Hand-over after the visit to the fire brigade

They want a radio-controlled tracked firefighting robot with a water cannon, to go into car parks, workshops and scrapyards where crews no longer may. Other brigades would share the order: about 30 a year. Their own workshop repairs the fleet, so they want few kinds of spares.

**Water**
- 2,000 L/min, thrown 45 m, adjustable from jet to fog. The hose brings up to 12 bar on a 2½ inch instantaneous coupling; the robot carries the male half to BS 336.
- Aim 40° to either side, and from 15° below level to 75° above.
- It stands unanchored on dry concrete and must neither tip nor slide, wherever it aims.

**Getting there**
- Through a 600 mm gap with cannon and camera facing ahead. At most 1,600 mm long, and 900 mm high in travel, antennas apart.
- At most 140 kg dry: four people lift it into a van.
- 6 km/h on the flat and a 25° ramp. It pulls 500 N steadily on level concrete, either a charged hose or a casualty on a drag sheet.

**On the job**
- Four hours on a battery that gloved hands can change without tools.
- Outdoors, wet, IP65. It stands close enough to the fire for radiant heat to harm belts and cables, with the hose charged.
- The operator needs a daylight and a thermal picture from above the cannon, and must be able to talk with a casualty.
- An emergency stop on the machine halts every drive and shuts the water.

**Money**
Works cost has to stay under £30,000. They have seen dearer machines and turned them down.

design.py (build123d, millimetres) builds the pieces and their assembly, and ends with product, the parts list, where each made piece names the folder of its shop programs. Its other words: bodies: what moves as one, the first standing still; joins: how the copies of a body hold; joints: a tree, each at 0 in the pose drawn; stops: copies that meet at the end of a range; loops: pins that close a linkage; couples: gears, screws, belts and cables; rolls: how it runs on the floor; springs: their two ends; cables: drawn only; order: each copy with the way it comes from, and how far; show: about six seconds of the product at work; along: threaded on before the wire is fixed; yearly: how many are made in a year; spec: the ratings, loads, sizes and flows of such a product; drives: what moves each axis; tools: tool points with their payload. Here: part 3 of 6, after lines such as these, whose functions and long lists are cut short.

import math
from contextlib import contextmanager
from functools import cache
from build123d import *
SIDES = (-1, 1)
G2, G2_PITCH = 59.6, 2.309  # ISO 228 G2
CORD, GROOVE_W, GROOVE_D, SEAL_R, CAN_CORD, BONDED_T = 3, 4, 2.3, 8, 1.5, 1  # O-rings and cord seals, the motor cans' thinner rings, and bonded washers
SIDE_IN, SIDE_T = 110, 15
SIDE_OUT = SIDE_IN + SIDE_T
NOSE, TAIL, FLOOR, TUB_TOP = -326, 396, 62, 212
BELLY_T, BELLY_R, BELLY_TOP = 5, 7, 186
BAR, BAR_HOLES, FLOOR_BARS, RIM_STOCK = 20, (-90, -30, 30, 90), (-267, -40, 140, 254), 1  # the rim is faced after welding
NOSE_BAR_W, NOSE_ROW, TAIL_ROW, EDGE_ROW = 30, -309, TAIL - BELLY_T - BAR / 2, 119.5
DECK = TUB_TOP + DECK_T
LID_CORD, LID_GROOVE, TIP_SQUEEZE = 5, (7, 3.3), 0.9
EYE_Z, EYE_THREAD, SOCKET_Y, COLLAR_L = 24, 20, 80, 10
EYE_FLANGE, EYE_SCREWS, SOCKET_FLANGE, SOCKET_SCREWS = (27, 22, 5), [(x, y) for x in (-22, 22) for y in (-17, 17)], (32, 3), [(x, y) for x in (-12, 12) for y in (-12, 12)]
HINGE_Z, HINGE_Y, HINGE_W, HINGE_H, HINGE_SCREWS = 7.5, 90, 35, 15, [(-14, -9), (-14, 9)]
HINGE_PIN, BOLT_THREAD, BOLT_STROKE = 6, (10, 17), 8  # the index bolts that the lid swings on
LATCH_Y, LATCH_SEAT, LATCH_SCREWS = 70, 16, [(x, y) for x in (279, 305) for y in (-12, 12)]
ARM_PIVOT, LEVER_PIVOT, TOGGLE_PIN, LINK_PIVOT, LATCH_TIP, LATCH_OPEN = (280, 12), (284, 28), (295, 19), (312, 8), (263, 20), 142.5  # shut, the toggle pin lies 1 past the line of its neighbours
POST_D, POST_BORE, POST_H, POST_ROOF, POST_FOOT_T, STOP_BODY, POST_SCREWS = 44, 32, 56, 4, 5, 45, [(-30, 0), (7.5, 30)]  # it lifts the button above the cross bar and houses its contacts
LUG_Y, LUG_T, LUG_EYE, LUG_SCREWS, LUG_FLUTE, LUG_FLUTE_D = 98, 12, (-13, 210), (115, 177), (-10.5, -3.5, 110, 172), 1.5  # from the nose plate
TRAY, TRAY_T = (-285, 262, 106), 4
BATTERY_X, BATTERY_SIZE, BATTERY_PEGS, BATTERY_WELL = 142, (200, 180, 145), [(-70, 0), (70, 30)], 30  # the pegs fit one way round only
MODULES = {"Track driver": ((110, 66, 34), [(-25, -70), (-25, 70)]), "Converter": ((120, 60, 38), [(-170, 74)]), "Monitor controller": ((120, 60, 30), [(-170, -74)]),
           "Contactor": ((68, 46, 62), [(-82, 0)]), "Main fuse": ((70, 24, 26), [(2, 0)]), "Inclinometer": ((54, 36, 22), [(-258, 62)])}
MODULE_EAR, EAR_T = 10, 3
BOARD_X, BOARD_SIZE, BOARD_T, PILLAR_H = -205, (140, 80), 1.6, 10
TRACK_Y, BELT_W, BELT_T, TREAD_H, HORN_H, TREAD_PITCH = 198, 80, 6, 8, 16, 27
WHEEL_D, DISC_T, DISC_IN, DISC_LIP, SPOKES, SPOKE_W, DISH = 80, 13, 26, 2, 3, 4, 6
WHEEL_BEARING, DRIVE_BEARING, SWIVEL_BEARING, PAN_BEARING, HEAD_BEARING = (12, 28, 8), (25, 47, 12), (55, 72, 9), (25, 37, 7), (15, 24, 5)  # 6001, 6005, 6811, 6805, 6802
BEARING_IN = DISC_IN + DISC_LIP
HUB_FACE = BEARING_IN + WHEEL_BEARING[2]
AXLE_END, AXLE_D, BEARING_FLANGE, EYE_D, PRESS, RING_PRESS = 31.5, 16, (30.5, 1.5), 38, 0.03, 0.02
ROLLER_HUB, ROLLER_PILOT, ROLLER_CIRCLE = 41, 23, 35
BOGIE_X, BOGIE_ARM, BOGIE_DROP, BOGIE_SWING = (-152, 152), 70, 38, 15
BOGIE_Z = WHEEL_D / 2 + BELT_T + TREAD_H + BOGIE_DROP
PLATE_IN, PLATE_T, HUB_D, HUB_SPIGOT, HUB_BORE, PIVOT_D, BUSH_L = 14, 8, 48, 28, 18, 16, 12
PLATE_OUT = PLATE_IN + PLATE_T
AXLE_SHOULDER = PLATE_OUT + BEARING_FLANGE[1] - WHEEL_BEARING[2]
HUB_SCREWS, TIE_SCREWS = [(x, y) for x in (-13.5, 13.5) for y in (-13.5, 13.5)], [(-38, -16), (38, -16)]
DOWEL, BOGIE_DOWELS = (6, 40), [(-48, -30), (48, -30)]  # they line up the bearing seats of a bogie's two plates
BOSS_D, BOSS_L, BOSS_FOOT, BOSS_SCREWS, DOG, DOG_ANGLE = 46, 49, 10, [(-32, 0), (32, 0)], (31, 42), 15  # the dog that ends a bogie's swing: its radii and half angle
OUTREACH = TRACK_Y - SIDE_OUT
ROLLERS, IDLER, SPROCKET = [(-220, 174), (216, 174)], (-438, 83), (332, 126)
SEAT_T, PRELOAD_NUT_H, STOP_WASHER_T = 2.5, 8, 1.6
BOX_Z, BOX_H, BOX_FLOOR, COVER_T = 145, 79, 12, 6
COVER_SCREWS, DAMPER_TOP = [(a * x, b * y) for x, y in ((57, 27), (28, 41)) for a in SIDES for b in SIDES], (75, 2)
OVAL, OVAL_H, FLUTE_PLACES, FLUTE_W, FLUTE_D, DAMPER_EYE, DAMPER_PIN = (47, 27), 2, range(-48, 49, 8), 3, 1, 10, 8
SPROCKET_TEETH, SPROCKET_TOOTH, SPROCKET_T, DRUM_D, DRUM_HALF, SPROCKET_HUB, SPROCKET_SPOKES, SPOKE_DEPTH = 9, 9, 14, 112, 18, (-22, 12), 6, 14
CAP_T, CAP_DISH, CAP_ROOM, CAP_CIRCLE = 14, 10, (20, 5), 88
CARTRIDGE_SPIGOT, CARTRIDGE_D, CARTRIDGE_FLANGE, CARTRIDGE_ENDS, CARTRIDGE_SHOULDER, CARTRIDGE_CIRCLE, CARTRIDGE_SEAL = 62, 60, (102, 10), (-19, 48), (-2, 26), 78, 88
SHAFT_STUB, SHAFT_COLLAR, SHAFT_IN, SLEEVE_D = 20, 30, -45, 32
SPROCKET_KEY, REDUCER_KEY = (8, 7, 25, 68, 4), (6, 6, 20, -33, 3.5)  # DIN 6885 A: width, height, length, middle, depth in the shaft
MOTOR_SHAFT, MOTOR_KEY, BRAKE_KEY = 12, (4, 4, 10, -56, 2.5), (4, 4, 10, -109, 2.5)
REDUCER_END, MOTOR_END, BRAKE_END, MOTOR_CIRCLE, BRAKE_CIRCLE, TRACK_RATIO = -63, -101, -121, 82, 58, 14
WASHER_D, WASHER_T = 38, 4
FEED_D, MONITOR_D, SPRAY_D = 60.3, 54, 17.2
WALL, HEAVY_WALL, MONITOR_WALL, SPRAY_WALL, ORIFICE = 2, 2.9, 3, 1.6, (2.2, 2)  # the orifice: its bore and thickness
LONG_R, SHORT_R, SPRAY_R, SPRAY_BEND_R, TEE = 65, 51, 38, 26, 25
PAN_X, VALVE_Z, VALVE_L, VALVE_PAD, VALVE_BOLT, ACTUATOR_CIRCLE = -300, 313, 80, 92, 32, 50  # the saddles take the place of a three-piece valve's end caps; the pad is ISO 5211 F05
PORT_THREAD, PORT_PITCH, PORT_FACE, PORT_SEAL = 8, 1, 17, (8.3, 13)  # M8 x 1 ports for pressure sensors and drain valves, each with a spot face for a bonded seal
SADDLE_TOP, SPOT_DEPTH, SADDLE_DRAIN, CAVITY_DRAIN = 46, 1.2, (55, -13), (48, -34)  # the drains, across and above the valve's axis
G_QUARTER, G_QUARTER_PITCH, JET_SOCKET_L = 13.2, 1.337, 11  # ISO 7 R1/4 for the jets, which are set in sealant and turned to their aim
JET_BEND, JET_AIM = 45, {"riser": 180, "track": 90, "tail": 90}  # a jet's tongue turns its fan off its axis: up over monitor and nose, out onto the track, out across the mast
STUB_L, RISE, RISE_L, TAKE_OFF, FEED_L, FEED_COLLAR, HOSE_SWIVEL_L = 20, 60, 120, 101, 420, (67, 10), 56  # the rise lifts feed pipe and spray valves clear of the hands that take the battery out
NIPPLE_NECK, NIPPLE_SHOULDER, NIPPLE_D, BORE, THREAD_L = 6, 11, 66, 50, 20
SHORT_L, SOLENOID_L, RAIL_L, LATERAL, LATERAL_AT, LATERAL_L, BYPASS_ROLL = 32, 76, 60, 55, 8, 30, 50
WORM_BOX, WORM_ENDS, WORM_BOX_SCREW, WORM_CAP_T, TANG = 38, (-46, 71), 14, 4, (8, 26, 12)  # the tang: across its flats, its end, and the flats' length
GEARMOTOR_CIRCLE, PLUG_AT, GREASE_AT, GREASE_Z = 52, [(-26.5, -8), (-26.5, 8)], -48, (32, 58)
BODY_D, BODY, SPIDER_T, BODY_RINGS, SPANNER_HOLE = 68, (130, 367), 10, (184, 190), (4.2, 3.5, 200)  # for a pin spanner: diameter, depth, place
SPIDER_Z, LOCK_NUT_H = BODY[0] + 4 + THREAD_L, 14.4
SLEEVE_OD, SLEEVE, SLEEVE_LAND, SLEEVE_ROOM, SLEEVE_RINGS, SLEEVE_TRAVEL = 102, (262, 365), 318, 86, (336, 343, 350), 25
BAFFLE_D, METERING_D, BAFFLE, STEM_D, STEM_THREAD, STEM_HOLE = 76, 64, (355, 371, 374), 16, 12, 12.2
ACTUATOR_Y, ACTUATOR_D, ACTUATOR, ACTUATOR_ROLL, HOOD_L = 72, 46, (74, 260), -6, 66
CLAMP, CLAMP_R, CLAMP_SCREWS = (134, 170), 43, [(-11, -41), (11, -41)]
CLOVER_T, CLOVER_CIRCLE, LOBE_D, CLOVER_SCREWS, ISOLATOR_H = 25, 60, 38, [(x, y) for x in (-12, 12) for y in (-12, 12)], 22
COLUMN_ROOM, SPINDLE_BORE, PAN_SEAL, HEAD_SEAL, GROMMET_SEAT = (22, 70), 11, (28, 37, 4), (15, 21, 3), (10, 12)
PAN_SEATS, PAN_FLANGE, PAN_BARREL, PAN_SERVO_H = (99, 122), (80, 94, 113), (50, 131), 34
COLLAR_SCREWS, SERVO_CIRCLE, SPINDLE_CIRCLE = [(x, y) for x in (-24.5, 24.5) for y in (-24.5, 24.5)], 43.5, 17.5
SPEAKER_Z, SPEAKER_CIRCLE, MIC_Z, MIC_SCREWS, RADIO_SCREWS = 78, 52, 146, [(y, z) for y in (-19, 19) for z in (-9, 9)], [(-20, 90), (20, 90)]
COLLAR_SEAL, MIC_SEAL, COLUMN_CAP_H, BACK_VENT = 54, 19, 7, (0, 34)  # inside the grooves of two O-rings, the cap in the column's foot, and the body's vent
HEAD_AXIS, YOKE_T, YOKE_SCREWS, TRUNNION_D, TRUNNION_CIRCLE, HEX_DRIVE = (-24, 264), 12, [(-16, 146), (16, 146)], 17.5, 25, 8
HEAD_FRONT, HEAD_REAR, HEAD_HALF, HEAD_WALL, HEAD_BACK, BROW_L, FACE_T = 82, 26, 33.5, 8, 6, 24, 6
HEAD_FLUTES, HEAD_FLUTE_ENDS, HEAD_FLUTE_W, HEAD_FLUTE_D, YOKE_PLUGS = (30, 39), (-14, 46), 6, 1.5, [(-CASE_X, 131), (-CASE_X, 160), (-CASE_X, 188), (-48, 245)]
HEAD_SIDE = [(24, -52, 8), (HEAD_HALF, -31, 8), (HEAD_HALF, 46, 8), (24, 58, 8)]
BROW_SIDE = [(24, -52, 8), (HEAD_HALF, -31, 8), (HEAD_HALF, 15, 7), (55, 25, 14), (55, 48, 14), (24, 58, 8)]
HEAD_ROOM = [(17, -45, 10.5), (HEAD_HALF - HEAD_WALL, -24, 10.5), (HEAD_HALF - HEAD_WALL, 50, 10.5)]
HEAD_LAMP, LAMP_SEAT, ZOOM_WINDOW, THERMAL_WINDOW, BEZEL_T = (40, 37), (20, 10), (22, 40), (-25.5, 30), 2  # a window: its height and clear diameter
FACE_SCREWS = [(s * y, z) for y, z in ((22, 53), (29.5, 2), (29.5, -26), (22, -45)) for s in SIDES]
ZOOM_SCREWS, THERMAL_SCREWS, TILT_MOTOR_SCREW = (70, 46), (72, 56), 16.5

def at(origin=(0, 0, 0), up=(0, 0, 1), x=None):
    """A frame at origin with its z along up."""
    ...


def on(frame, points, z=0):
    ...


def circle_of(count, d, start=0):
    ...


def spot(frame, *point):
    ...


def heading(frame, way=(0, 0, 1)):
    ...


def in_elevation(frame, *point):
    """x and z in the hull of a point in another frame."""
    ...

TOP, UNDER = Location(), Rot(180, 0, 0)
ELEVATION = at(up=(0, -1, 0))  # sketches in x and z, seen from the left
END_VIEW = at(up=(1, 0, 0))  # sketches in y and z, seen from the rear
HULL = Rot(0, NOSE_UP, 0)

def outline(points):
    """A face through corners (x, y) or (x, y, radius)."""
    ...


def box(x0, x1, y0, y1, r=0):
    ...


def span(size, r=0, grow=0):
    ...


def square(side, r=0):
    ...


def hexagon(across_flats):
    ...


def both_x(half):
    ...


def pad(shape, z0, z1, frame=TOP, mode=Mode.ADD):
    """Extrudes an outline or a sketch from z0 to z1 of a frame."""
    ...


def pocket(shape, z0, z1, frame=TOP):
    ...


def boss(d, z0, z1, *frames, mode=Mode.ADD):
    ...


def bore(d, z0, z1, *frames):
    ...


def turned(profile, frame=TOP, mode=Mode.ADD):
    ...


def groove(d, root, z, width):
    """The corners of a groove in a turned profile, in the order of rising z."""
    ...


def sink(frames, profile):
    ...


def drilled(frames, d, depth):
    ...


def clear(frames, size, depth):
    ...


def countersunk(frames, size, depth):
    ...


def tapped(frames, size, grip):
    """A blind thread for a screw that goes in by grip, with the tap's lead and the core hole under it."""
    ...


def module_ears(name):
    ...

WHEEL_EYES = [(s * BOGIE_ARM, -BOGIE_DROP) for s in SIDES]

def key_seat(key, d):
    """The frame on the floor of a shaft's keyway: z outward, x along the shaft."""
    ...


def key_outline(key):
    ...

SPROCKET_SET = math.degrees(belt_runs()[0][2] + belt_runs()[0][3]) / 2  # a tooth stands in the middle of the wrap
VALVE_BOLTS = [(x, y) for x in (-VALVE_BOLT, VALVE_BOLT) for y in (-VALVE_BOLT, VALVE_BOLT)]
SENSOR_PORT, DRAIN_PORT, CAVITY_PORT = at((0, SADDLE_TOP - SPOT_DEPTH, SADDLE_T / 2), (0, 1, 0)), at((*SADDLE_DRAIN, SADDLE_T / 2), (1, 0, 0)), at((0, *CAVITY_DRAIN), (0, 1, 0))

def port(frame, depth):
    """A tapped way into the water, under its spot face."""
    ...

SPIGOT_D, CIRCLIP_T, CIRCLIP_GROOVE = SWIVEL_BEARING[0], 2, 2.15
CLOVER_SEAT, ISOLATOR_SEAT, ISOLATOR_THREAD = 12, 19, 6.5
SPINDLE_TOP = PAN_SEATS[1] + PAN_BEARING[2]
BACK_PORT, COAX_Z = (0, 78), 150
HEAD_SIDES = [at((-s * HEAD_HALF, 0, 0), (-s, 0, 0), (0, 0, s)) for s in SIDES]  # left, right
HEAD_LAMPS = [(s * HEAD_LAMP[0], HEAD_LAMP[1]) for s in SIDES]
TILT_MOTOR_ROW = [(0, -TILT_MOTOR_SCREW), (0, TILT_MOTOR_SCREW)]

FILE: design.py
ZOOM_ROW, THERMAL_ROW = [at((0, HEAD_SIDE[-1][1], z), (0, 1, 0)) for z in ZOOM_SCREWS], [at((0, HEAD_SIDE[0][1], z), (0, -1, 0)) for z in THERMAL_SCREWS]


@cache
def make_camera_head():
    (_, seat, width), r = HEAD_BEARING, HEAD_FLUTE_W / 2
    with BuildPart() as head:
        pad(both_x(HEAD_SIDE), -HEAD_REAR, HEAD_FRONT - BROW_L)
        pad(both_x(BROW_SIDE), HEAD_FRONT - BROW_L, HEAD_FRONT)
        pocket(both_x(HEAD_ROOM), HEAD_BACK - HEAD_REAR, HEAD_FRONT)
        bore(LAMP_SEAT[0], HEAD_FRONT - LAMP_SEAT[1], HEAD_FRONT, *on(TOP, HEAD_LAMPS))
        pocket(box(-HEAD_LAMP[0], HEAD_LAMP[0], HEAD_LAMP[1] - 3.5, HEAD_LAMP[1] + 3.5), HEAD_FRONT - LAMP_SEAT[1], HEAD_FRONT)  # way for the lamps' leads
        sink(HEAD_SIDES, [(seat + 0.8, 0), (seat, -0.4), (seat, -width), (HEAD_SEAL[1], -width), (HEAD_SEAL[1], -HEAD_WALL)])
        for s, side in zip(SIDES, HEAD_SIDES):
            start, end = sorted(s * z for z in HEAD_FLUTE_ENDS)
            for y in HEAD_FLUTES:
                pocket(box(start - r, end + r, y - r, y + r, r), -HEAD_FLUTE_D, 0, side)  # cooling flutes
        countersunk(on(HEAD_SIDES[0], TILT_MOTOR_ROW), 3, HEAD_WALL)
        countersunk(ZOOM_ROW, 3, HEAD_SIDE[-1][1] - HEAD_ROOM[-1][1])
        countersunk(THERMAL_ROW, 3, HEAD_ROOM[0][1] - HEAD_SIDE[0][1])
        tapped(on(TOP, FACE_SCREWS, HEAD_FRONT), 3, 7)
    return head.part


def bezel_screws(window):
    return circle_of(6, window[1] + 7)


@cache
def make_face_plate():
    with BuildPart() as face:
        pad(both_x(BROW_SIDE), 0, FACE_T)
        for window in (ZOOM_WINDOW, THERMAL_WINDOW):
            centre = Pos(0, window[0], FACE_T)
            sink([centre], [(window[1] + 2.2, 0), (window[1] + 2.2, -2), (window[1] - 1, -2), (window[1] - 1, -FACE_T)])  # seat of the pane
            drilled(on(centre, bezel_screws(window)), 2, FACE_T)
        bore(22.2, 0, FACE_T, *on(TOP, HEAD_LAMPS))
        clear(on(TOP, FACE_SCREWS, FACE_T), 3, FACE_T)
    return face.part


def bezel(window):
    boss(window[1] + 12, 0, BEZEL_T)
    bore(window[1] - 1, 0, BEZEL_T)
    clear(on(TOP, bezel_screws(window), BEZEL_T), 2, BEZEL_T)


@cache
def make_zoom_bezel():
    with BuildPart() as ring:
        bezel(ZOOM_WINDOW)
    return ring.part


@cache
def make_thermal_bezel():
    with BuildPart() as ring:
        bezel(THERMAL_WINDOW)
    return ring.part


# Standard parts

@cache
def make_screw(name):
    standard, size = SCREWS[name].split()
    d, length = (int(n) for n in size[1:].split("x"))
    tip = [(0, -length), (d, -length, min(0.6, 0.12 * d))]
    with BuildPart() as screw:
        if standard == "ISO4762":
            turned([*tip, (d, 0), (head := {2: 3.8, 3: 5.5, 4: 7, 5: 8.5, 6: 10, 8: 13, 10: 16}[d], 0), (head, d, 0.09 * d), (0, d)])
            pocket(hexagon(0.8 * d), 0.45 * d, d)
        elif standard == "ISO7380":
            head, high = {3: 5.7, 4: 7.6, 5: 9.5, 6: 10.5, 8: 14, 10: 17.5}[d], 0.55 * d
            turned([*tip, (d, 0), (head, 0), (head, 0.15 * high), (0.9 * head, 0.4 * high), (0.7 * head, 0.75 * high), (0.45 * head, high), (0, high)])
            pocket(hexagon(0.62 * d), 0.3 * high, high)
        elif standard == "ISO10642":
            turned([*tip, (d, -0.62 * d), (2.24 * d, 0), (0, 0)])
            pocket(hexagon(0.62 * d), -0.4 * d, 0)
        elif standard == "ISO4017":
            turned([*tip, (d, 0), (0, 0)])
            pad(hexagon({5: 8, 6: 10, 8: 13}[d]), 0, {5: 3.5, 6: 4, 8: 5.3}[d])
        else:
            turned([*tip, (d, 0), (0, 0)])
            pocket(hexagon(d / 2), -d / 2, 0)
    return screw.part


@cache
def make_nut(d, across_flats, height):
    with BuildPart() as nut:
        turned([(d, 0), (1.16 * across_flats, 0, 0.08 * across_flats), (1.16 * across_flats, height, 0.08 * across_flats), (d, height)])
        pad(hexagon(across_flats), 0, height, mode=Mode.INTERSECT)
    return nut.part


@cache
def make_lock_nut():
    with BuildPart() as nut:
        add(make_nut(STEM_THREAD, 18, 10.8))
        turned([(STEM_THREAD, 10), (17, 10), (17, LOCK_NUT_H, 1.3), (STEM_THREAD, LOCK_NUT_H)])
    return nut.part


@cache
def make_ring(inside, outside, height, edge=None):
    """A washer, a pane or a bearing's ring."""
    with BuildPart() as ring:
        turned([(*corner, edge) if edge else corner for corner in ((inside, 0), (outside, 0), (outside, height), (inside, height))])
    return ring.part


def make_bush(size):
    return make_ring(size[0], size[1] + PRESS, size[2], 0.2)


def make_inner_ring(size):
    return make_ring(size[0], size[0] + 0.32 * (size[1] - size[0]), size[2], 0.3)


def make_outer_ring(size):
    return make_ring(size[0] + 0.32 * (size[1] - size[0]) + 0.2, size[1], size[2], 0.3)


@cache
def make_flanged_ring(size):
    flange, thickness = BEARING_FLANGE
    with BuildPart() as ring:
        add(make_outer_ring(size))
        add(Pos(0, 0, size[2] - thickness) * make_ring(size[1] - 2, flange, thickness))
    return ring.part


@cache
def make_lip_seal(size):
    shaft, seat, width = size
    with BuildPart() as seal:
        turned([(shaft - 0.3, width / 3), (seat - 2, 0), (seat + 0.1, 0), (seat + 0.1, width), (seat - 2, width), (shaft - 0.3, 2 * width / 3)])
    return seal.part


@cache
def make_o_ring(inside, cord=CORD):
    with BuildPart() as ring:
        Torus((inside + cord) / 2, cord / 2)
    return ring.part


@cache
def make_cord_seal(size, d=CORD):
    path = outline(span(size, SEAL_R)).outer_wire()
    with BuildPart() as cord:
        sweep(Face(Wire.make_circle(d / 2, Plane(path @ 0, z_dir=path % 0))), path)
    return cord.part


@cache
def make_circlip():
    with BuildPart() as clip:  # DIN 471 55 x 2
        boss(62, 0, CIRCLIP_T)
        bore(52, 0, CIRCLIP_T)
        pocket(box(0, 40, -2, 2), 0, CIRCLIP_T)
    return clip.part


@cache
def make_key(key):
    with BuildPart() as feather:
        pad(key_outline(key), 0, key[1])
    return feather.part


@cache
def make_dowel():
    d, length = DOWEL
    with BuildPart() as pin:
        turned([(0, 0), (d, 0, 0.5), (d, length, 0.5), (0, length)])
    return pin.part


@cache
def make_pivot_bush():
    with BuildPart() as bush:
        turned([(PIVOT_D, -BUSH_L + 1), (HUB_BORE, -BUSH_L + 1, 0.3), (HUB_BORE, 0), (24, 0), (24, 1), (PIVOT_D, 1)])
    return bush.part


@cache
def make_gland():
    with BuildPart() as gland:
        turned([(0, -8), (12, -8), (12, 5.5), (16.7, 5.5), (16.7, 16.5), (12, 22), (0, 22)])
        pad(hexagon(15), 0, 3.5)
        bore(6.5, -8, 22)
    return gland.part


@cache
def make_grease_nipple():
    with BuildPart() as nipple:  # DIN 71412 A M6
        turned([(0, -5), (6, -5, 0.5), (6, 4), (4.5, 5), (6.5, 7.5), (4, 10), (0, 10)])
        pad(hexagon(9), 0, 4)
    return nipple.part


@cache
def make_grease_relief():
    with BuildPart() as valve:
        turned([(0, -5), (6, -5, 0.5), (6, 4), (7, 4), (7, 9, 1), (0, 9)])
        pad(hexagon(9), 0, 4)
    return valve.part


@cache
def make_pillar():
    with BuildPart() as pillar:
        pad(hexagon(5.5), 0, PILLAR_H)
        boss(3, -TRAY_T, 0)
        bore(3, PILLAR_H - 7, PILLAR_H)
    return pillar.part


@cache
def make_elbow(d, wall, radius, angle):
    with BuildPart() as elbow:
        with BuildSketch():
            Circle(d / 2)
            Circle(d / 2 - wall, mode=Mode.SUBTRACT)
        revolve(axis=Axis((radius, 0, 0), (0, 1, 0)), revolution_arc=angle)
    return elbow.part

@cache
def make_branch_fitting(run, junction, angle, branch):
    leg = Pos(0, 0, junction) * Rot(0, angle, 0)
    with BuildPart() as fitting:
        boss(SPRAY_D, 0, run)
        boss(SPRAY_D - 0.2, 0, branch, leg)
        bore(SPRAY_D - 2 * SPRAY_WALL, 0, run)
        bore(SPRAY_D - 2 * SPRAY_WALL - 0.2, 0, branch, leg)
    return fitting.part


# Bought units

@cache
def make_spray_jet():
    with BuildPart() as jet:
        turned([(8, -8), (G_QUARTER, -8, 0.8), (G_QUARTER, 0), (14, 0), (14, 12), (8, 16), (0, 16), (0, 4), (8, 4)])  # its fine orifice is not drawn
        with BuildSketch():
            add(outline(hexagon(17)))
            Circle(6, mode=Mode.SUBTRACT)
        extrude(amount=5)
        pocket([(-2, 7), (10, 7), (10, 7 + 12 / math.tan(math.radians(JET_BEND)))], -7, 7, ELEVATION)  # the tongue that fans the spray toward x
    return jet.part


@cache
def make_spray_filter():
    bowl = at((0, 0, TEE), (0, 1, 0))
    with BuildPart() as strainer:  # its screen is not drawn
        turned([(0, -13), (26, -13, 3), (26, 26), (0, 26)], bowl)
        pad(hexagon(24), 26, 34, bowl)  # the cap by which the screen comes out
        bore(SPRAY_D - 1, 0, 2 * TEE)
        bore(SPRAY_D - 1.2, 0, TEE, at((0, 0, TEE), (1, 0, 0)))
        add(make_branch_fitting(2 * TEE, TEE, 90, TEE))
    return strainer.part


SOLENOID_STEM = at((0, 0, SOLENOID_L / 2), (1, 0, 0), (0, 0, 1))


@cache
def make_solenoid_valve():
    half = [(14, 0), (SPRAY_D, 0), (SPRAY_D, 4), (34, 4, 1), (34, 8, 1), (30, 8), (30, 10), (34, 10, 1), (34, 14, 1), (24, 14), (28, 22)]
    with BuildPart() as valve:
        turned([*half, *[(p[0], SOLENOID_L - p[1], *p[2:]) for p in reversed(half)], (14, SOLENOID_L - 12), (0, SOLENOID_L - 12), (0, 12), (14, 12)])
        for z in (5, SOLENOID_L - 13):
            pad(box(-25, -15, -6, 6, 3), z, z + 8)  # lugs of the clamp unions, with their screws
            boss(7, -9, 9, at((-20.5, 0, z + 4), (0, 1, 0)))
        pad(square(36, 6), 10, 24, SOLENOID_STEM)
        turned([(0, 24), (22, 24), (22, 34), (12, 34), (12, 74), (8, 74), (8, 81), (0, 81)], SOLENOID_STEM)
    return valve.part


@cache
def make_solenoid_coil():
    with BuildPart() as coil:
        pad(box(-21, 21, -17, 17, 8), 34, 74)
        pad(box(-36, -21, -13, 13, 2), 42, 70)
        boss(16, 36, 48, at((0, 0, 60), (-1, 0, 0)))
        bore(12.2, 34, 74)
    return coil.part


@cache
def make_valve_body():
    ends = [at((s * VALVE_L / 2, 0, 0), (s, 0, 0)) for s in SIDES]
    with BuildPart() as body:
        pad(square(86, 10), -VALVE_L / 2, VALVE_L / 2, END_VIEW)
        boss(34, 0, VALVE_PAD - 8)
        boss(PORT_FACE, -14, 0, CAVITY_PORT)
        pad(square(54, 6), VALVE_PAD - 8, VALVE_PAD)
        Sphere(38.15, mode=Mode.SUBTRACT)
        bore(50, -VALVE_L / 2, VALVE_L / 2, END_VIEW)
        bore(18.1, 0, VALVE_PAD)
        port(CAVITY_PORT, CAVITY_DRAIN[0] - 4)
        drilled([p for end in ends for p in on(end, VALVE_BOLTS)], 8, 18)
        clear(on(TOP, circle_of(4, ACTUATOR_CIRCLE, 45), VALVE_PAD), 6, 8)
    return body.part


@cache
def make_valve_ball():
    with BuildPart() as ball:
        Sphere(38)
        boss(18, 0, VALVE_PAD)
        pad(square(14, 3), VALVE_PAD, VALVE_PAD + 14)
        bore(50, -40, 40, ELEVATION)
    return ball.part


@cache
def make_valve_actuator():
    with BuildPart() as case:
        pad(box(-44, 60, -50, 50, 8), 0, 88)
        fillet(case.edges().group_by(Axis.Z)[-1], 5)
        pad(box(-39, 43, -43, 43, 6), 88, 100)
        loft([Pos(0, 0, 100) * outline(box(-36, 40, -40, 40, 6)), Pos(0, 0, 124) * outline(box(-33, 37, -37, 37, 6))], ruled=True)
        pad(box(-28, 58, 10, 80, 6), 50, 60, ELEVATION)  # terminal cover
        pad(box(-20, 50, 17, 72, 4), 60, 62, ELEVATION)
        boss(5, 60, 61.5, *on(ELEVATION, [(x, z) for x in (-23.5, 54) for z in (14.5, 75.5)]))
        turned([(0, 44), (34, 44), (34, 50, 2), (20, 50), (20, 54), (0, 54)], at((0, -16, 60), (-1, 0, 0)))  # cap of the hand crank
        boss(5, 50, 51.5, *on(at((0, -16, 60), (-1, 0, 0)), circle_of(2, 25.5, 90)))
        boss(5, 124, 125.5, *on(TOP, [(x, y) for x in (-27, 31) for y in (-31, 31)]))
        with BuildSketch(Plane.XY.offset(7)):  # seam of the base
            add(outline(box(-45, 61, -51, 51, 9)))
            add(outline(box(-43.4, 59.4, -49.4, 49.4, 7.4)), mode=Mode.SUBTRACT)
        extrude(amount=0.8, mode=Mode.SUBTRACT)
        boss(16, 60, 72, at((0, -24, 40), (1, 0, 0)))
        bore(30.2, 0, 20)
        bore(12.2, 20, 124)
        drilled(on(UNDER, circle_of(4, ACTUATOR_CIRCLE, 45)), 6, 12)
    return case.part


@cache
def make_valve_actuator_output():
    with BuildPart() as output:
        turned([(0, 0.5), (30, 0.5), (30, 19.5), (12, 19.5), (12, 124.5), (46, 124.5), (46, 138), (0, 138)])
        pad(box(-23, 23, -3, 3), 138, 143)
        pocket(square(14.05), 0, 16)
    return output.part


@cache
def make_indicator_dome():
    with BuildPart() as dome:
        turned([(57, 124), (62, 124), (62, 150, 2), (0, 150), (0, 147.5), (57, 147.5)])
    return dome.part


def port_fitting(length, hole=0):
    turned([(hole, -7.5), (PORT_THREAD, -7.5, 0.5), (PORT_THREAD, 0), (12, 0), (12, length, 1), (hole, length)])
    with BuildSketch() as flats:
        add(outline(hexagon(13)))
        Circle(5, mode=Mode.SUBTRACT)
    pad(flats.sketch, 0, 5)


@cache
def make_pressure_sensor():
    with BuildPart() as sensor:
        port_fitting(26)
    return sensor.part


@cache
def make_gauge_plug():
    with BuildPart() as bung:
        port_fitting(6.5)
    return bung.part


@cache
def make_drain_valve():
    with BuildPart() as valve:  # drawn shut, as under pressure, with its ball and spring as one plug
        port_fitting(18, 4)
        boss(5, 4, 10)
    return valve.part


@cache
def make_hose_swivel_body():
    with BuildPart() as body:
        turned([(56.3, 0), (FEED_D, 0), (FEED_D, 5), (74, 14), (74, 50, 1.5), (60.5, 50), (60.5, 34), (68.2, 34), (68.2, 26), (60.5, 26), (60.5, 14), (56.3, 14)])
    return body.part


@cache
def make_hose_swivel_spindle():
    with BuildPart() as spindle:
        turned([(52, 14.1), (FEED_D, 14.1), *groove(FEED_D, 68, 26.1, 7.8), (FEED_D, HOSE_SWIVEL_L), (52, HOSE_SWIVEL_L)])
    return spindle.part


@cache
def make_hose_coupling():
    seat = 4 + THREAD_L
    with BuildPart() as coupling:  # BS 336 2 1/2 inch instantaneous male
        turned([(G2, 4), (G2 + 1, 4), (G2 + 1, 0), (70, 0), (70, 22), (64, 22), (64, 36), (70.8, 36, 0.5), (70.8, 52), (66, 62, 1), (54, 62), (52, seat + 4), (56.4, seat + 4), (56.4, seat), (G2, seat)])
        with BuildSketch(Plane.XY.offset(4)):
            RegularPolygon(36, 8, major_radius=False)
            Circle(34, mode=Mode.SUBTRACT)
        extrude(amount=14)
    return coupling.part


@cache
def make_lamp():
    axis = at((0, 0, 40), (-1, 0, 0))
    with BuildPart() as lamp:
        turned([(0, -14), (34, -14, 2), (44, 12), (52, 24), (52, 58, 1), (48, 58), (48, 55), (0, 55)], axis)
        for k in range(12):
            pocket(box(14, 30, -1.5, 1.5), -14, 12, axis * Rot(0, 0, 30 * k + 15))
        pad(box(-10, 10, -10, 10, 3), 0, 24)
        drilled([UNDER], 6, 10)
    return lamp.part


@cache
def make_lamp_lens():
    with BuildPart() as lens:
        turned([(0, 55), (48, 55), (48, 61, 2), (0, 62)], at((0, 0, 40), (-1, 0, 0)))
    return lens.part


@cache
def make_driving_camera():
    with BuildPart() as camera:
        turned([(0, -COLLAR_L - 15), (EYE_THREAD, -COLLAR_L - 15, 0.6), (EYE_THREAD, 0), (42, 0), (42, 7, 1.5), (32, 7), (28, 2), (12, 2), (8, 4), (0, 4)])
        boss(3, 7, 8, *on(TOP, circle_of(6, 35.5)))  # screws of its bezel
    return camera.part


@cache
def make_capped_socket(hole, barrel):
    with BuildPart() as socket:
        turned([(0, -10), (hole - 0.4, -10, 0.6), (hole - 0.4, 0), (barrel, 0), (barrel, 8), (0, 8)])
        pad(square(SOCKET_FLANGE[0], 4), 0, SOCKET_FLANGE[1])
        clear(on(TOP, SOCKET_SCREWS, SOCKET_FLANGE[1]), 3, SOCKET_FLANGE[1])
        pad(circle_of(12, 27), 7, 22)
    return socket.part


@cache
def make_breather():
    with BuildPart() as vent:
        turned([(0, -9), (12, -9, 0.6), (12, 0), (16, 0), (16, 8, 1.5), (0, 8)])
        pad(hexagon(17), 0, 3)
    return vent.part


@cache
def make_stop_button():
    with BuildPart() as button:
        turned([(0, -14), (22, -14, 0.6), (22, 0), (29, 0), (29, 7, 1), (18, 7), (18, 16), (36, 17), (36, 23), (26, 28), (0, 29)])
    return button.part


@cache
def make_stop_contacts():
    with BuildPart() as contacts:
        turned([(0, -15), (22, -15), (22, -POST_ROOF), (29, -POST_ROOF), (29, -STOP_BODY, 1), (0, -STOP_BODY)])
    return contacts.part


@cache
def make_main_switch():
    with BuildPart() as switch:
        turned([(0, -30), (20, -30), (20, -16), (22, -16), (22, 0), (29, 0), (29, 9, 1), (0, 9)])
        pad(box(-13, 13, -3, 3, 2), 9, 21)
    return switch.part


BOLT_ENDS = (-HINGE_W / 2 - 6, HINGE_W / 2 - 0.5)


@cache
def make_index_bolt():
    (rear, nose), (size, length) = BOLT_ENDS, BOLT_THREAD
    with BuildPart() as body:  # its spring and rest notch are not drawn
        pad(hexagon(12), rear, -HINGE_W / 2)
        turned([(0, -HINGE_W / 2), (size, -HINGE_W / 2), (size, length / 2, 0.6), (8, length / 2), (8, nose), (0, nose)])
        sink([Pos(0, 0, nose)], [(HINGE_PIN + 0.05, 0), (HINGE_PIN + 0.05, -nose - BOLT_STROKE), (3.1, -nose - BOLT_STROKE), (3.1, rear - nose)])
    return body.part


@cache
def make_index_pin():
    rear, tip = BOLT_ENDS[0], HINGE_W / 2 + BOLT_STROKE
    with BuildPart() as pin:
        turned([(0, rear - 8), (10, rear - 8, 1), (10, rear), (3, rear), (3, 0), (HINGE_PIN, 0), (HINGE_PIN, tip, 1), (0, tip)])
        pad(box(0, 24, -2.5, 2.5, 2), rear - 7, rear - 1)
    return pin.part


def cheeks(shape):
    for start in (-6, 3.1):
        pad(shape, start, start + 2.9, ELEVATION)


@cache
def make_latch():
    with BuildPart() as latch:
        pad(box(272, 319, -17, 17, 3), 0, 3)
        for x, z in (ARM_PIVOT, LINK_PIVOT):
            cheeks([(x - 5, 3), (x + 5, 3), (x + 5, z + 5, 3), (x - 5, z + 5, 3)])
        boss(4, -6, 6, *on(ELEVATION, [ARM_PIVOT, LINK_PIVOT]))
        clear(on(TOP, LATCH_SCREWS, 3), 5, 3)
    return latch.part


@cache
def make_latch_arm():
    x, z = LATCH_TIP
    with BuildPart() as arm:  # open, its heel lies on the base
        pad([(x - 4.5, z), (273, z), (276, 7, 4), (290, 11), (287, 18), (289, 33, 4.5), (x - 4.5, z + 6, 2)], -3, 3, ELEVATION)
        bore(4.1, -3, 3, *on(ELEVATION, [ARM_PIVOT, LEVER_PIVOT]))
    return arm.part


@cache
def make_latch_tip():
    x, z = LATCH_TIP
    with BuildPart() as tip:
        pad(box(x - 4.5, x + 4.5, -7, 7, 2), LATCH_SEAT - TIP_SQUEEZE, z)
    return tip.part


@cache
def make_latch_link():
    with BuildPart() as link:
        with BuildSketch() as plan:
            SlotCenterPoint((Vector(TOGGLE_PIN) + Vector(LINK_PIVOT)) / 2, TOGGLE_PIN, 8)
        pad(plan.sketch, -3, 3, ELEVATION)
        bore(4.1, -3, 3, *on(ELEVATION, [TOGGLE_PIN, LINK_PIVOT]))
    return link.part


@cache
def make_latch_lever():
    rest = LINK_PIVOT[1] + 5
    with BuildPart() as lever:  # shut, it lies on the link's lugs
        cheeks([(279.5, 32.5, 4), (279.5, 24, 4), (293, rest, 3), (312, rest), (312, 22), (319, 22), (319, 26), (292, 32.5, 3)])
        pad(box(307, 319, 22, 26), -7, 7, ELEVATION)
        boss(4, -6, 6, *on(ELEVATION, [LEVER_PIVOT, TOGGLE_PIN]))
    return lever.part


@cache
def make_battery():
    length, width, height = BATTERY_SIZE
    with BuildPart() as pack:
        pad(span((-length / 2, length / 2, width / 2), 10), 0, height)
        pocket(box(-length / 2, BATTERY_WELL - length / 2, -26, 26), 80, height)  # the plug is pulled from above
        for s in SIDES:  # a grip for a gloved hand on each side of the feed pipe
            pocket(box(-55, 55, s * 42, s * width, 8), height - 42, height)
            pad(box(-55, 55, s * (width / 2 - 16), s * width / 2), height - 12, height)
        for peg in on(TOP, BATTERY_PEGS):
            turned([(0, -8), (6, -8), (12, -3), (12, 0), (0, 0)], peg)
    return pack.part


@cache
def make_module(name):
    """A cased unit with a screw ear at each end and a terminal strip on top."""
    length, width, height = MODULES[name][0]
    inner = length / 2 - MODULE_EAR
    with BuildPart() as module:
        pad(span((-length / 2, length / 2, width / 2), 3), 0, EAR_T)
        pad(span((-inner, inner, width / 2), 3), EAR_T, height - 8)
        pad(span((3 - inner, inner - 3, 8), 1), height - 8, height)
        clear(on(TOP, module_ears(name), EAR_T), 4, EAR_T)
    return module.part


@cache
def make_track_reducer():
    with BuildPart() as reducer:
        turned([(CARTRIDGE_SPIGOT, -SIDE_T), (92, -SIDE_T, 1), (92, REDUCER_END, 1), (24.2, REDUCER_END), (24.2, SHAFT_IN - 2), (38.2, SHAFT_IN - 2), (38.2, -20), (CARTRIDGE_SPIGOT, -20)])
        drilled(on(TOP, circle_of(6, CARTRIDGE_CIRCLE), -SIDE_T), 6, 14)
        drilled(on(UNDER, circle_of(4, MOTOR_CIRCLE, 45), -REDUCER_END), 5, 12)
    return reducer.part


@cache
def make_track_reducer_output():
    with BuildPart() as output:
        turned([(SHAFT_STUB, SHAFT_IN - 1), (38, SHAFT_IN - 1), (38, -21), (SHAFT_STUB, -21, 0.5)])
        pocket(box(0, SHAFT_STUB / 2 + 2.8, -REDUCER_KEY[0] / 2, REDUCER_KEY[0] / 2), SHAFT_IN - 1, -21)
    return output.part


@cache
def make_track_reducer_input():
    with BuildPart() as sun:
        turned([(MOTOR_SHAFT, REDUCER_END + 1, 0.5), (24, REDUCER_END + 1), (24, SHAFT_IN - 1.2), (MOTOR_SHAFT, SHAFT_IN - 1.2)])
        pocket(box(0, MOTOR_SHAFT / 2 + 1.8, -MOTOR_KEY[0] / 2, MOTOR_KEY[0] / 2), REDUCER_END + 1, SHAFT_IN - 1.2)
    return sun.part


@cache
def make_track_motor():
    with BuildPart() as stator:
        turned([(12.1, REDUCER_END), (104, REDUCER_END, 1), (104, MOTOR_END, 2), (12.1, MOTOR_END), *groove(12.1, 71, MOTOR_END + 7, 26)])
        clear(on(TOP, circle_of(4, MOTOR_CIRCLE, 45), REDUCER_END), 5, REDUCER_END - MOTOR_END)
        drilled(on(UNDER, circle_of(3, BRAKE_CIRCLE), -MOTOR_END), 4, 7)
    return stator.part


@cache
def make_track_motor_rotor():
    with BuildPart() as rotor:
        turned([(0, BRAKE_END + 2), (MOTOR_SHAFT, BRAKE_END + 2), *groove(MOTOR_SHAFT, 70, MOTOR_END + 7.2, 25.6), (MOTOR_SHAFT, SHAFT_IN - 4, 0.5), (0, SHAFT_IN - 4)])
        for key in (MOTOR_KEY, BRAKE_KEY):  # sold with its keys, DIN 6885 A
            pad(key_outline(key), 0, key[1], key_seat(key, MOTOR_SHAFT))
    return rotor.part


BRAKE_HUB, BRAKE_DISC = (22, 15), (48, MOTOR_END - 7, 4)  # diameter and length; diameter, place and thickness


@cache
def make_track_brake():
    (hub, length), (disc, start, thickness) = BRAKE_HUB, BRAKE_DISC
    with BuildPart() as brake:  # drawn released, with armature, springs and coil as one piece
        turned([(hub + 1, MOTOR_END), (70, MOTOR_END), (70, BRAKE_END, 1), (13, BRAKE_END), (13, MOTOR_END - length - 1), (hub + 1, MOTOR_END - length - 1), *groove(hub + 1, disc + 2, start - 0.1, thickness + 0.2)])
        clear(on(TOP, circle_of(3, BRAKE_CIRCLE), MOTOR_END), 4, MOTOR_END - BRAKE_END)
    return brake.part


@cache
def make_track_brake_disc():
    hub, length = BRAKE_HUB
    with BuildPart() as disc:
        turned([(MOTOR_SHAFT, MOTOR_END - length), (hub, MOTOR_END - length), *groove(hub, *BRAKE_DISC), (hub, MOTOR_END - 1), (MOTOR_SHAFT, MOTOR_END - 1, 0.5)])
        pocket(box(0, MOTOR_SHAFT / 2 + 1.8, -BRAKE_KEY[0] / 2, BRAKE_KEY[0] / 2), MOTOR_END - length, MOTOR_END)
    return disc.part


def damper_ends(swing=0):
    """The upper and lower eye of a front damper."""
    return Vector(-DAMPER_TOP[0], 0, BOX_Z + DAMPER_TOP[1]), Vector(spot(Pos(BOGIE_X[0], 0, BOGIE_Z) * Rot(0, swing, 0), TIE_SCREWS[1][0], 0, TIE_SCREWS[1][1]))


def damper_length(swing=0):
    upper, lower = damper_ends(swing)
    return (lower - upper).length


def damper_eye():
    boss(15, -DAMPER_EYE / 2, DAMPER_EYE / 2)
    bore(DAMPER_PIN, -DAMPER_EYE / 2, DAMPER_EYE / 2)


DAMPER_BODY, DAMPER_ROD, PISTON_T, DAMPER_SPARE = (16, 58), 44, 3, 2  # the piston has stroke to spare when the bogie meets its dog


@cache
def make_damper_body():
    shortest, longest = damper_length(-BOGIE_SWING) - DAMPER_SPARE, damper_length(BOGIE_SWING) + DAMPER_SPARE
    with BuildPart() as body:
        turned([(0, 6), (7, 6), (7, DAMPER_BODY[0]), (15, DAMPER_BODY[0], 1), (15, DAMPER_BODY[1], 1), (5.1, DAMPER_BODY[1]), (5.1, longest - DAMPER_ROD), (12.1, longest - DAMPER_ROD),
                (12.1, shortest - DAMPER_ROD - PISTON_T), (0, shortest - DAMPER_ROD - PISTON_T)], END_VIEW)
        damper_eye()
    return body.part


@cache
def make_damper_rod():
    with BuildPart() as rod:
        turned([(0, -6), (5, -6), (5, -DAMPER_ROD), (12, -DAMPER_ROD), (12, -DAMPER_ROD - PISTON_T), (0, -DAMPER_ROD - PISTON_T)], END_VIEW)
        damper_eye()
    return rod.part


@cache
def make_monitor_gearmotor():
    with BuildPart() as motor:
        with BuildSketch():
            Circle(21)
            with PolarLocations(GEARMOTOR_CIRCLE / 4, 3):
                SlotCenterToCenter(GEARMOTOR_CIRCLE / 2, 10)
        extrude(amount=5)
        turned([(0, 5), (42, 5), (42, 48), (40, 48), (40, 50), (42, 50), (42, 118, 1), (36, 118), (36, 136, 1), (0, 136)])
        bore(22.2, 0, 18)
        clear(on(TOP, circle_of(3, GEARMOTOR_CIRCLE), 5), 4, 5)
    return motor.part


@cache
def make_monitor_gearmotor_output():
    with BuildPart() as output:
        boss(22, 0.5, 17.8)
        pocket(box(-TANG[0] / 2 - 0.03, TANG[0] / 2 + 0.03, -6.2, 6.2), 0, 14)
    return output.part


@cache
def make_plug():
    with BuildPart() as plug:
        turned([(0, -8), (8, -8, 0.5), (8, 0), (12, 0), (12, 8), (14, 8), (14, 34, 1), (8, 44), (0, 44)])
    return plug.part


@cache
def make_nozzle_plug():
    with BuildPart() as plug:
        turned([(0, -8), (12, -8, 0.5), (12, 0), (17, 0), (17, 14), (20, 14), (20, 42, 1), (9, 58), (0, 58)])
    return plug.part


@cache
def make_nozzle_actuator():
    start, end = ACTUATOR
    with BuildPart() as case:
        turned([(0, start), (ACTUATOR_D, start, 2), *groove(ACTUATOR_D, ACTUATOR_D - 1, end - 6, 1), (ACTUATOR_D, end, 1), (16.1, end), (16.1, end - 10), (22, end - 10), (22, end - 70), (0, end - 70)])
        pad(box(-17, 17, 12, ACTUATOR_Y - BODY_D / 2 - 1, 3), CLAMP[1], CLAMP[1] + 12)
        drilled(on(Pos(0, ACTUATOR_Y), CLAMP_SCREWS, CLAMP[1] + 12), 5, 12)
        drilled([UNDER * Pos(0, 0, -start)], 12, 10)
        drilled([Rot(0, 0, 90 + 120 * k) * at((ACTUATOR_D / 2, 0, start + 10), (1, 0, 0)) for k in range(3)], 3, 1.5)  # sunk screws of its end cap
    return case.part


@cache
def make_nozzle_actuator_rod():
    end = ACTUATOR[1]
    with BuildPart() as rod:
        turned([(0, end - 69.9), (21.8, end - 69.9), (21.8, end - 10 - SLEEVE_TRAVEL), (16, end - 10 - SLEEVE_TRAVEL), (16, SLEEVE[0]), (10, SLEEVE[0]), (10, SLEEVE[0] + 14, 0.6), (0, SLEEVE[0] + 14)])
    return rod.part


@cache
def make_lock_knob():
    with BuildPart() as knob:
        turned([(0, -64), (8, -64, 0.6), (8, 0), (15, 0), (15, 8), (0, 8)])
        pad(box(-16, 16, -6, 6, 5), 6, 16)
    return knob.part


@cache
def make_isolator():
    with BuildPart() as mount:
        turned([(0, 0), (36, 0), *[p for k in range(4) for p in groove(36, 32, 2.8 + 4.7 * k, 2)], (36, ISOLATOR_H), (0, ISOLATOR_H)])
        drilled([UNDER, Pos(0, 0, ISOLATOR_H)], 6, ISOLATOR_THREAD)
    return mount.part


@cache
def make_pan_servo():
    with BuildPart() as case:
        turned([(28.2, 0), (49.6, 0), (49.6, PAN_SERVO_H), (28.2, PAN_SERVO_H)])
        clear(on(TOP, circle_of(4, SERVO_CIRCLE), PAN_SERVO_H), 3, PAN_SERVO_H)
    return case.part


@cache
def make_pan_servo_output():
    with BuildPart() as output:
        turned([(SPINDLE_BORE, SPINDLE_TOP - PAN_BARREL[1]), (28, SPINDLE_TOP - PAN_BARREL[1]), (28, PAN_SERVO_H), (SPINDLE_BORE, PAN_SERVO_H)])
        clear(on(TOP, circle_of(3, SPINDLE_CIRCLE), PAN_SERVO_H), 3, PAN_SERVO_H + 2)
    return output.part


@cache
def make_tilt_servo():
    with BuildPart() as case:
        turned([(12.1, 0), (39, 0), (39, -36, 1), (0, -36), (0, -10), (12.1, -10)])
        drilled(on(TOP, TILT_MOTOR_ROW), 3, 7)
    return case.part


@cache
def make_tilt_servo_shaft():
    with BuildPart() as shaft:
        boss(12, -9.9, 0)
        pad(hexagon(HEX_DRIVE - 0.06), 0, HEAD_WALL - 0.2)
        turned([(8.7, 0), (12, 0), (12, HEAD_WALL), (8.7, HEAD_WALL)], mode=Mode.SUBTRACT)
    return shaft.part


@cache
def make_grommet(hole):
    d, depth = GROMMET_SEAT
    with BuildPart() as grommet:
        turned([(hole, 1 - depth), (d + 0.6, 1 - depth, 0.8), (d + 0.6, 0), (14, 0), (14, 2, 0.8), (hole, 2)])
    return grommet.part


@cache
def make_column_cap():
    d = COLUMN_ROOM[0] + 0.3
    with BuildPart() as cap:
        turned([(0, 0), (d, 0), (d, COLUMN_CAP_H, 0.8), (d - 4, COLUMN_CAP_H), (d - 4, 2), (0, 2)])
    return cap.part


@cache
def make_camera_core(side, length, window, wall, screws):
    """A camera module behind its window, with a foot that reaches the wall of the head."""
    front = HEAD_FRONT - 1
    with BuildPart() as core:
        pad(square(side, 5), front - length, front - 8, Pos(0, window))
        turned([(0, front - 8), (side - 4, front - 8), (side - 4, front), (side - 10, front), (side - 14, front - 3), (0, front - 1)], Pos(0, window))
        pad(box(-6, 6, window, wall), min(screws) - 5, max(screws) + 5)
        drilled([at((0, wall, z), (0, math.copysign(1, wall), 0)) for z in screws], 3, 7)
    return core.part


@cache
def make_head_lamp():
    with BuildPart() as lamp:
        turned([(0, -8), (19.8, -8), (19.8, 0), (22, 0), (22, FACE_T + 1, 1), (0, FACE_T + 1)])
    return lamp.part


@cache
def make_loudspeaker():
    with BuildPart() as horn:
        turned([(0, 0), (84, 0), (84, 8, 1.5), (72, 8), (70, 18), (34, 32), (12, 33), (12, 31), (0, 31)])
        drilled(on(UNDER, circle_of(3, SPEAKER_CIRCLE, -90)), 4, 8)
    return horn.part


@cache
def make_microphone():
    with BuildPart() as mic:
        pad(box(-25, 25, -16, 16, 6), 0, 5)
        boss(25, 5, 7)
        drilled(on(TOP, [(0, 0), *circle_of(6, 9), *circle_of(10, 18)], 7), 2, 1.5)
        clear(on(TOP, MIC_SCREWS, 5), 3, 5)
    return mic.part


@cache
def make_radio():
    with BuildPart() as radio:
        pad(box(-32, 32, 66, 96, 3), -24, 0)
        drilled(on(TOP, RADIO_SCREWS), 3, 9)
        drilled(on(TOP, [BACK_PORT]), 14, 4)
    return radio.part


@cache
def make_antenna():
    with BuildPart() as antenna:
        turned([(0, -12), (12, -12, 0.6), (12, 0), (16, 0), (16, 24), (21, 26), *[p for z in (34, 42, 50, 58) for p in groove(21, 18, z, 3)], (21, 130), (19, 134), (19, 470, 4), (0, 470)])
    return antenna.part


# Where each copy stands, what it moves with, and the order in which it goes in

PLACES, BODIES, JOINS, JOINTS, STOPS, LOOPS, COUPLES, DRIVES, ORDER = {}, {"frame": []}, [], [], [], [], [], [], []
BENCH = [ORDER]
ACROSS = (0, 1, 0)


def place(piece, frame, body="frame"):
    PLACES.setdefault(piece, []).append(frame)
    name = f"{piece}-{len(PLACES[piece])}"
    BODIES.setdefault(body, []).append(name)
    return name


def put(names, source, travel):
    """One step of assembly: the copies come in along the z of source."""
    BENCH[-1].append({"put": names, "from": heading(source), "travel": travel} if BENCH[-1] else {"put": names})
    return names


def fit(piece, frame, body="frame", source=None, travel=250):
    return put([place(piece, frame, body)], source or frame, travel)[0]


def fit_all(piece, frames, body="frame", travel=40):
    steps = {}
    for frame in frames:
        steps.setdefault(tuple(round(v, 3) + 0 for v in heading(frame)), []).append(frame)
    return [name for alike in steps.values() for name in put([place(piece, frame, body) for frame in alike], alike[0], travel)]


def screw(name, frames, body="frame", side=None):
    """Screws go in along their axes; where room is short they come from the side first, each from side(its frame)."""
    length = int(SCREWS[name].split("x")[1]) + 0.2
    if side is None:
        return fit_all(name, frames, body, length + 0.8)
    for frame in frames:
        BENCH[-1].append({"put": [place(name, frame, body)], "path": [heading(frame, (0, 0, length)), side(frame)]})


def beside(centre, x=0, y=120):
    """The way out of a pattern about centre: away from its axis, by x and y at most."""
    def way(frame):
        u, v, _ = spot(centre.inverse() * frame)
        return heading(centre, (x * u / math.hypot(u, v), y * v / math.hypot(u, v), 0))
    return way


def fit_unit(parts, frame, source=None, travel=250):
    """The parts of one bought unit, each with its body."""
    return put([place(piece, frame, body) for piece, body in parts], source or frame, travel)


def stretch_on(piece, frame, body="frame"):
    BENCH[-1].append({"put": [name := place(piece, frame, body)], "in_place": "opened"})
    return name


@contextmanager
def bench(name, source, travel=300, shift=None):
    """What is built aside, then goes in as one."""
    BENCH.append([])
    yield
    steps = BENCH.pop()
    ORDER.append({"group": name, "steps": steps})
    if shift:
        BENCH[-1].append({"put": [f"@{name}"], "path": [heading(source, shift), heading(source, (0, 0, travel))]})
    else:
        put([f"@{name}"], source, travel)


def join(how, first, *others):
    JOINS.extend([first, other, how] for other in others)


def joint(name, kind, base, frame, axis=None, **more):
    JOINTS.append({"name": name, "type": kind, "on": base, "moves": name, "at": spot(frame), "axis": axis or heading(frame), **more})


def bearing(name, frame, shaft, housing, source=None, travel=120):
    return fit_unit([(f"{name} inner ring", shaft), (f"{name} outer ring", housing)], frame, source, travel)


def outward(s, point=(0, 0), y=0, frame=HULL):
    """A frame on side s whose z points away from the middle and whose y points up."""
    return frame * at((point[0], s * y, point[1]), (0, s, 0), (-s, 0, 0))


def flank(s, y, thickness, frame=HULL):
    """The frame of a flat piece that lies against the plane y on side s."""
    return frame * Pos(0, s * y + (s > 0) * thickness, 0) * ELEVATION


HAND = {-1: "left", 1: "right"}
ON_DECK, FORWARD, REARWARD = HULL * Pos(0, 0, DECK), HULL * at(up=(-1, 0, 0)), HULL * END_VIEW
TYRES = {s: [] for s in SIDES}


def build_tub():
    belly = fit("Belly", HULL)
    bars = [fit("Hull bar", HULL * Pos(x, 0, FLOOR + BELLY_T)) for x in FLOOR_BARS]
    bars += [fit("Tail bar", HULL * Pos(TAIL_ROW, 0, TUB_TOP + RIM_STOCK - BAR)), fit("Nose bar", HULL * Pos(NOSE, 0, BELLY_TOP))]
    join("weld", belly, *bars)  # TIG
    for s in SIDES:
        join("weld", fit(f"{HAND[s].title()} side", HULL * Pos(0, s * SIDE_IN, 0) * ELEVATION, source=outward(s)), belly, *bars[-2:])
    for s in SIDES:
        fit("Tow lug", flank(s, LUG_Y - LUG_T / 2, LUG_T) * Pos(NOSE, 0), source=FORWARD)
        seats, way_out = [HULL * at((NOSE + BELLY_T, s * LUG_Y, z), (1, 0, 0)) for z in LUG_SCREWS], heading(HULL, (600, 0, 120))
        BENCH[-1].extend({"put": [place("Bonded seal", seat)], "path": [heading(seat, (0, 0, 20)), way_out]} for seat in seats)
        screw("Lug screw", [seat * Pos(0, 0, BONDED_T) for seat in seats], side=lambda _: way_out)

def build_drive(s):
    axis, track, rotor = outward(s, SPROCKET, SIDE_OUT), f"{HAND[s]} track", f"{HAND[s]} rotor"
    shaft, inward, width = axis * Rot(0, 0, 90 - s * (SPROCKET_SET - 90)), axis * UNDER, DRIVE_BEARING[2]
    with bench(f"{HAND[s]} drive unit", HULL, shift=(-20, 0, 0)):
        _, output, sun = put([place("Track reducer", axis), place("Track reducer output", shaft, track), place("Track reducer input", axis, rotor)], axis, 100)
        motor = fit_unit([("Track motor", "frame"), ("Track motor rotor", rotor)], axis, inward, 100)
        screw("Motor screw", on(inward, circle_of(4, MOTOR_CIRCLE, 45), -MOTOR_END))
        fit_unit([("Track brake", "frame"), ("Track brake disc", rotor)], axis, inward, 100)
        screw("Brake screw", on(inward, circle_of(3, BRAKE_CIRCLE), -BRAKE_END))
    fit("Cartridge O-ring", axis * Pos(0, 0, -GROOVE_D / 2))
    with bench(f"{HAND[s]} cartridge", axis):
        fit("Cartridge", axis)
        bearing("Drive bearing", axis * Pos(0, 0, CARTRIDGE_SHOULDER[0] - width), track, "frame", inward)
        spindle = fit("Drive shaft", shaft, track, inward)
        fit("Bearing spacer", axis * Pos(0, 0, CARTRIDGE_SHOULDER[0]), track)
        bearing("Drive bearing", axis * Pos(0, 0, CARTRIDGE_SHOULDER[1]), track, "frame")
        fit("Seal sleeve", axis * Pos(0, 0, CARTRIDGE_SHOULDER[1] + width), track)
        join("press", fit("Shaft seal", axis * Pos(0, 0, CARTRIDGE_ENDS[1] - 8)), f"Cartridge-{len(PLACES['Cartridge'])}")
        fit("Reducer key", shaft * key_seat(REDUCER_KEY, SHAFT_STUB), track, travel=30)
        fit("Sprocket key", shaft * key_seat(SPROCKET_KEY, DRIVE_BEARING[0]), track, travel=30)
    fit_all("Bonded seal", on(axis, circle_of(6, CARTRIDGE_CIRCLE), CARTRIDGE_FLANGE[1]), travel=120)
    screw("Cartridge screw", on(axis, circle_of(6, CARTRIDGE_CIRCLE), CARTRIDGE_FLANGE[1] + BONDED_T))
    sprocket = fit("Sprocket", shaft * Pos(0, 0, OUTREACH), track)
    fit("End washer", axis * Pos(0, 0, OUTREACH + SPROCKET_HUB[1]), track)
    screw("End screw, thread lock", [axis * Pos(0, 0, OUTREACH + SPROCKET_HUB[1] + WASHER_T)], track)
    fit("Sprocket cap", shaft * Pos(0, 0, OUTREACH + DRUM_HALF), track)
    screw("Sprocket screw", on(shaft, circle_of(3, CAP_CIRCLE), OUTREACH + DRUM_HALF + CAP_T), track)
    joint(track, "hinge", "frame", axis * Pos(0, 0, OUTREACH), ACROSS)
    joint(rotor, "hinge", "frame", axis * Pos(0, 0, MOTOR_END), ACROSS)
    COUPLES.append({"follows": rotor, "drive": track, "ratio": TRACK_RATIO, "between": [sun, output], "unit": True})
    DRIVES.append({"joint": track, "by": motor, "rated": 27, "peak": 80, "speed": 1600, "brake": True})
    return sprocket


def axle_bearing(face, wheel, carrier):
    return bearing("Wheel bearing", face * Pos(0, 0, AXLE_SHOULDER), wheel, carrier)[1]


def fit_wheel_disc(face, name):
    disc = fit("Wheel disc", face * Pos(0, 0, DISC_IN), name, travel=90)
    screw("Wheel screw, thread lock", [face * Pos(0, 0, HUB_FACE)], name)
    return disc


def fit_roller_disc(face, name):
    with bench(f"roller disc {len(PLACES.get('Roller disc', [])) + 1}", face, 90):
        disc = fit("Roller disc", face * Pos(0, 0, DISC_IN), name)
        join("press", disc, bearing("Roller bearing", face * Pos(0, 0, BEARING_IN), "frame", name)[1])
    screw("Roller screw", on(face, circle_of(SPOKES, ROLLER_CIRCLE), DISC_IN + DISC_T), name)
    return disc


def close_roller(face, name):
    disc = fit_roller_disc(face, name)
    fit("Stop washer", face * Pos(0, 0, HUB_FACE))
    screw("Wheel screw, thread lock", [face * Pos(0, 0, HUB_FACE + STOP_WASHER_T)])
    return disc


def twin_wheel(s, name, centre, carrier, close=fit_wheel_disc):
    """Gives the frame of a wheel on the track's middle plane. Its outer disc goes on, by close, once the belt lies round it."""
    centre *= Rot(0, 0, 47 * len(TYRES[s]))
    joint(name, "hinge", carrier, centre, ACROSS)
    TYRES[s].append((name, centre, close))
    return centre


def build_roller(s, name, point):
    centre = twin_wheel(s, name, outward(s, point, TRACK_Y), "frame", close_roller)
    fit("Roller stub", outward(s, point, SIDE_OUT))
    with bench(name, centre):
        fit("Roller hub", centre, name)
        fit_roller_disc(centre * UNDER, name)
    fit("Roller spacer", centre * Pos(0, 0, -BEARING_IN))


def build_bogie(s, end, x):
    name, middle = f"{HAND[s]} {end} bogie", outward(s, (x, BOGIE_Z), TRACK_Y, TOP)
    tube, rod, fore = f"{HAND[s]} {end} damper", f"{HAND[s]} {end} damper rod", -math.copysign(1, x)
    upper, lower = (Vector(fore * p.X, s * TRACK_Y, p.Z) for p in damper_ends())
    top, bottom = (at(tuple(p), (0, s, 0), tuple(lower - upper)) for p in (upper, lower))
    fit("Pivot stub", outward(s, in_elevation(middle), SIDE_OUT))
    dog = fit("Pivot boss", middle * Pos(0, 0, -OUTREACH))
    fit_all("Housing screw", on(middle, BOSS_SCREWS, BOSS_FOOT - OUTREACH), travel=100)
    joint(name, "hinge", "frame", middle, ACROSS, range=[-BOGIE_SWING, BOGIE_SWING], holds_by="load")
    wheels = {f"{name} wheel {k}": twin_wheel(s, f"{name} wheel {k}", eye, name) for k, eye in enumerate(on(middle, WHEEL_EYES), 1)}
    with bench(name, middle):
        inner = fit("Inner bogie plate", middle * Rot(0, 180, 0) * Pos(0, 0, PLATE_IN), name)
        join("press", inner, *fit_all("Bogie dowel", on(middle, BOGIE_DOWELS, -DOWEL[1] / 2), name))
        for wheel, centre in wheels.items():
            join("press", inner, axle_bearing(centre * UNDER, wheel, name))
            fit("Wheel axle", centre, wheel)
        hub = fit("Bogie hub", middle, name)
        join("press", hub, *fit_all("Pivot bush", [middle * face * Pos(0, 0, PLATE_OUT) for face in (TOP, UNDER)], name))
        fit_all("Tie sleeve", on(middle, TIE_SCREWS, -PLATE_IN), name)
        put([place("Damper body", top, tube), place("Damper rod", bottom, rod)], middle, 60)
        outer = fit("Outer bogie plate", middle * Pos(0, 0, PLATE_IN), name)
        screw("Bogie screw, thread lock", on(middle, HUB_SCREWS + TIE_SCREWS, PLATE_OUT), name)
        for wheel, centre in wheels.items():
            join("press", outer, axle_bearing(centre, wheel, name))
            fit_wheel_disc(centre * UNDER, wheel)
    fit("Pivot washer", middle * Pos(0, 0, PLATE_OUT + 1.1))
    screw("Wheel screw, thread lock", [middle * Pos(0, 0, PLATE_OUT + 3.1)])
    fit("Damper pin", top * Pos(0, 0, SIDE_OUT + BOX_H - TRACK_Y), source=top * UNDER, travel=20)
    joint(tube, "hinge", "frame", top, ACROSS)
    joint(rod, "slide", tube, top, heading(top, (1, 0, 0)))
    LOOPS.append({"between": [rod, name], "at": tuple(lower), "axis": ACROSS})
    STOPS.extend({"joint": name, "at": k * BOGIE_SWING, "between": [inner, dog]} for k in SIDES)
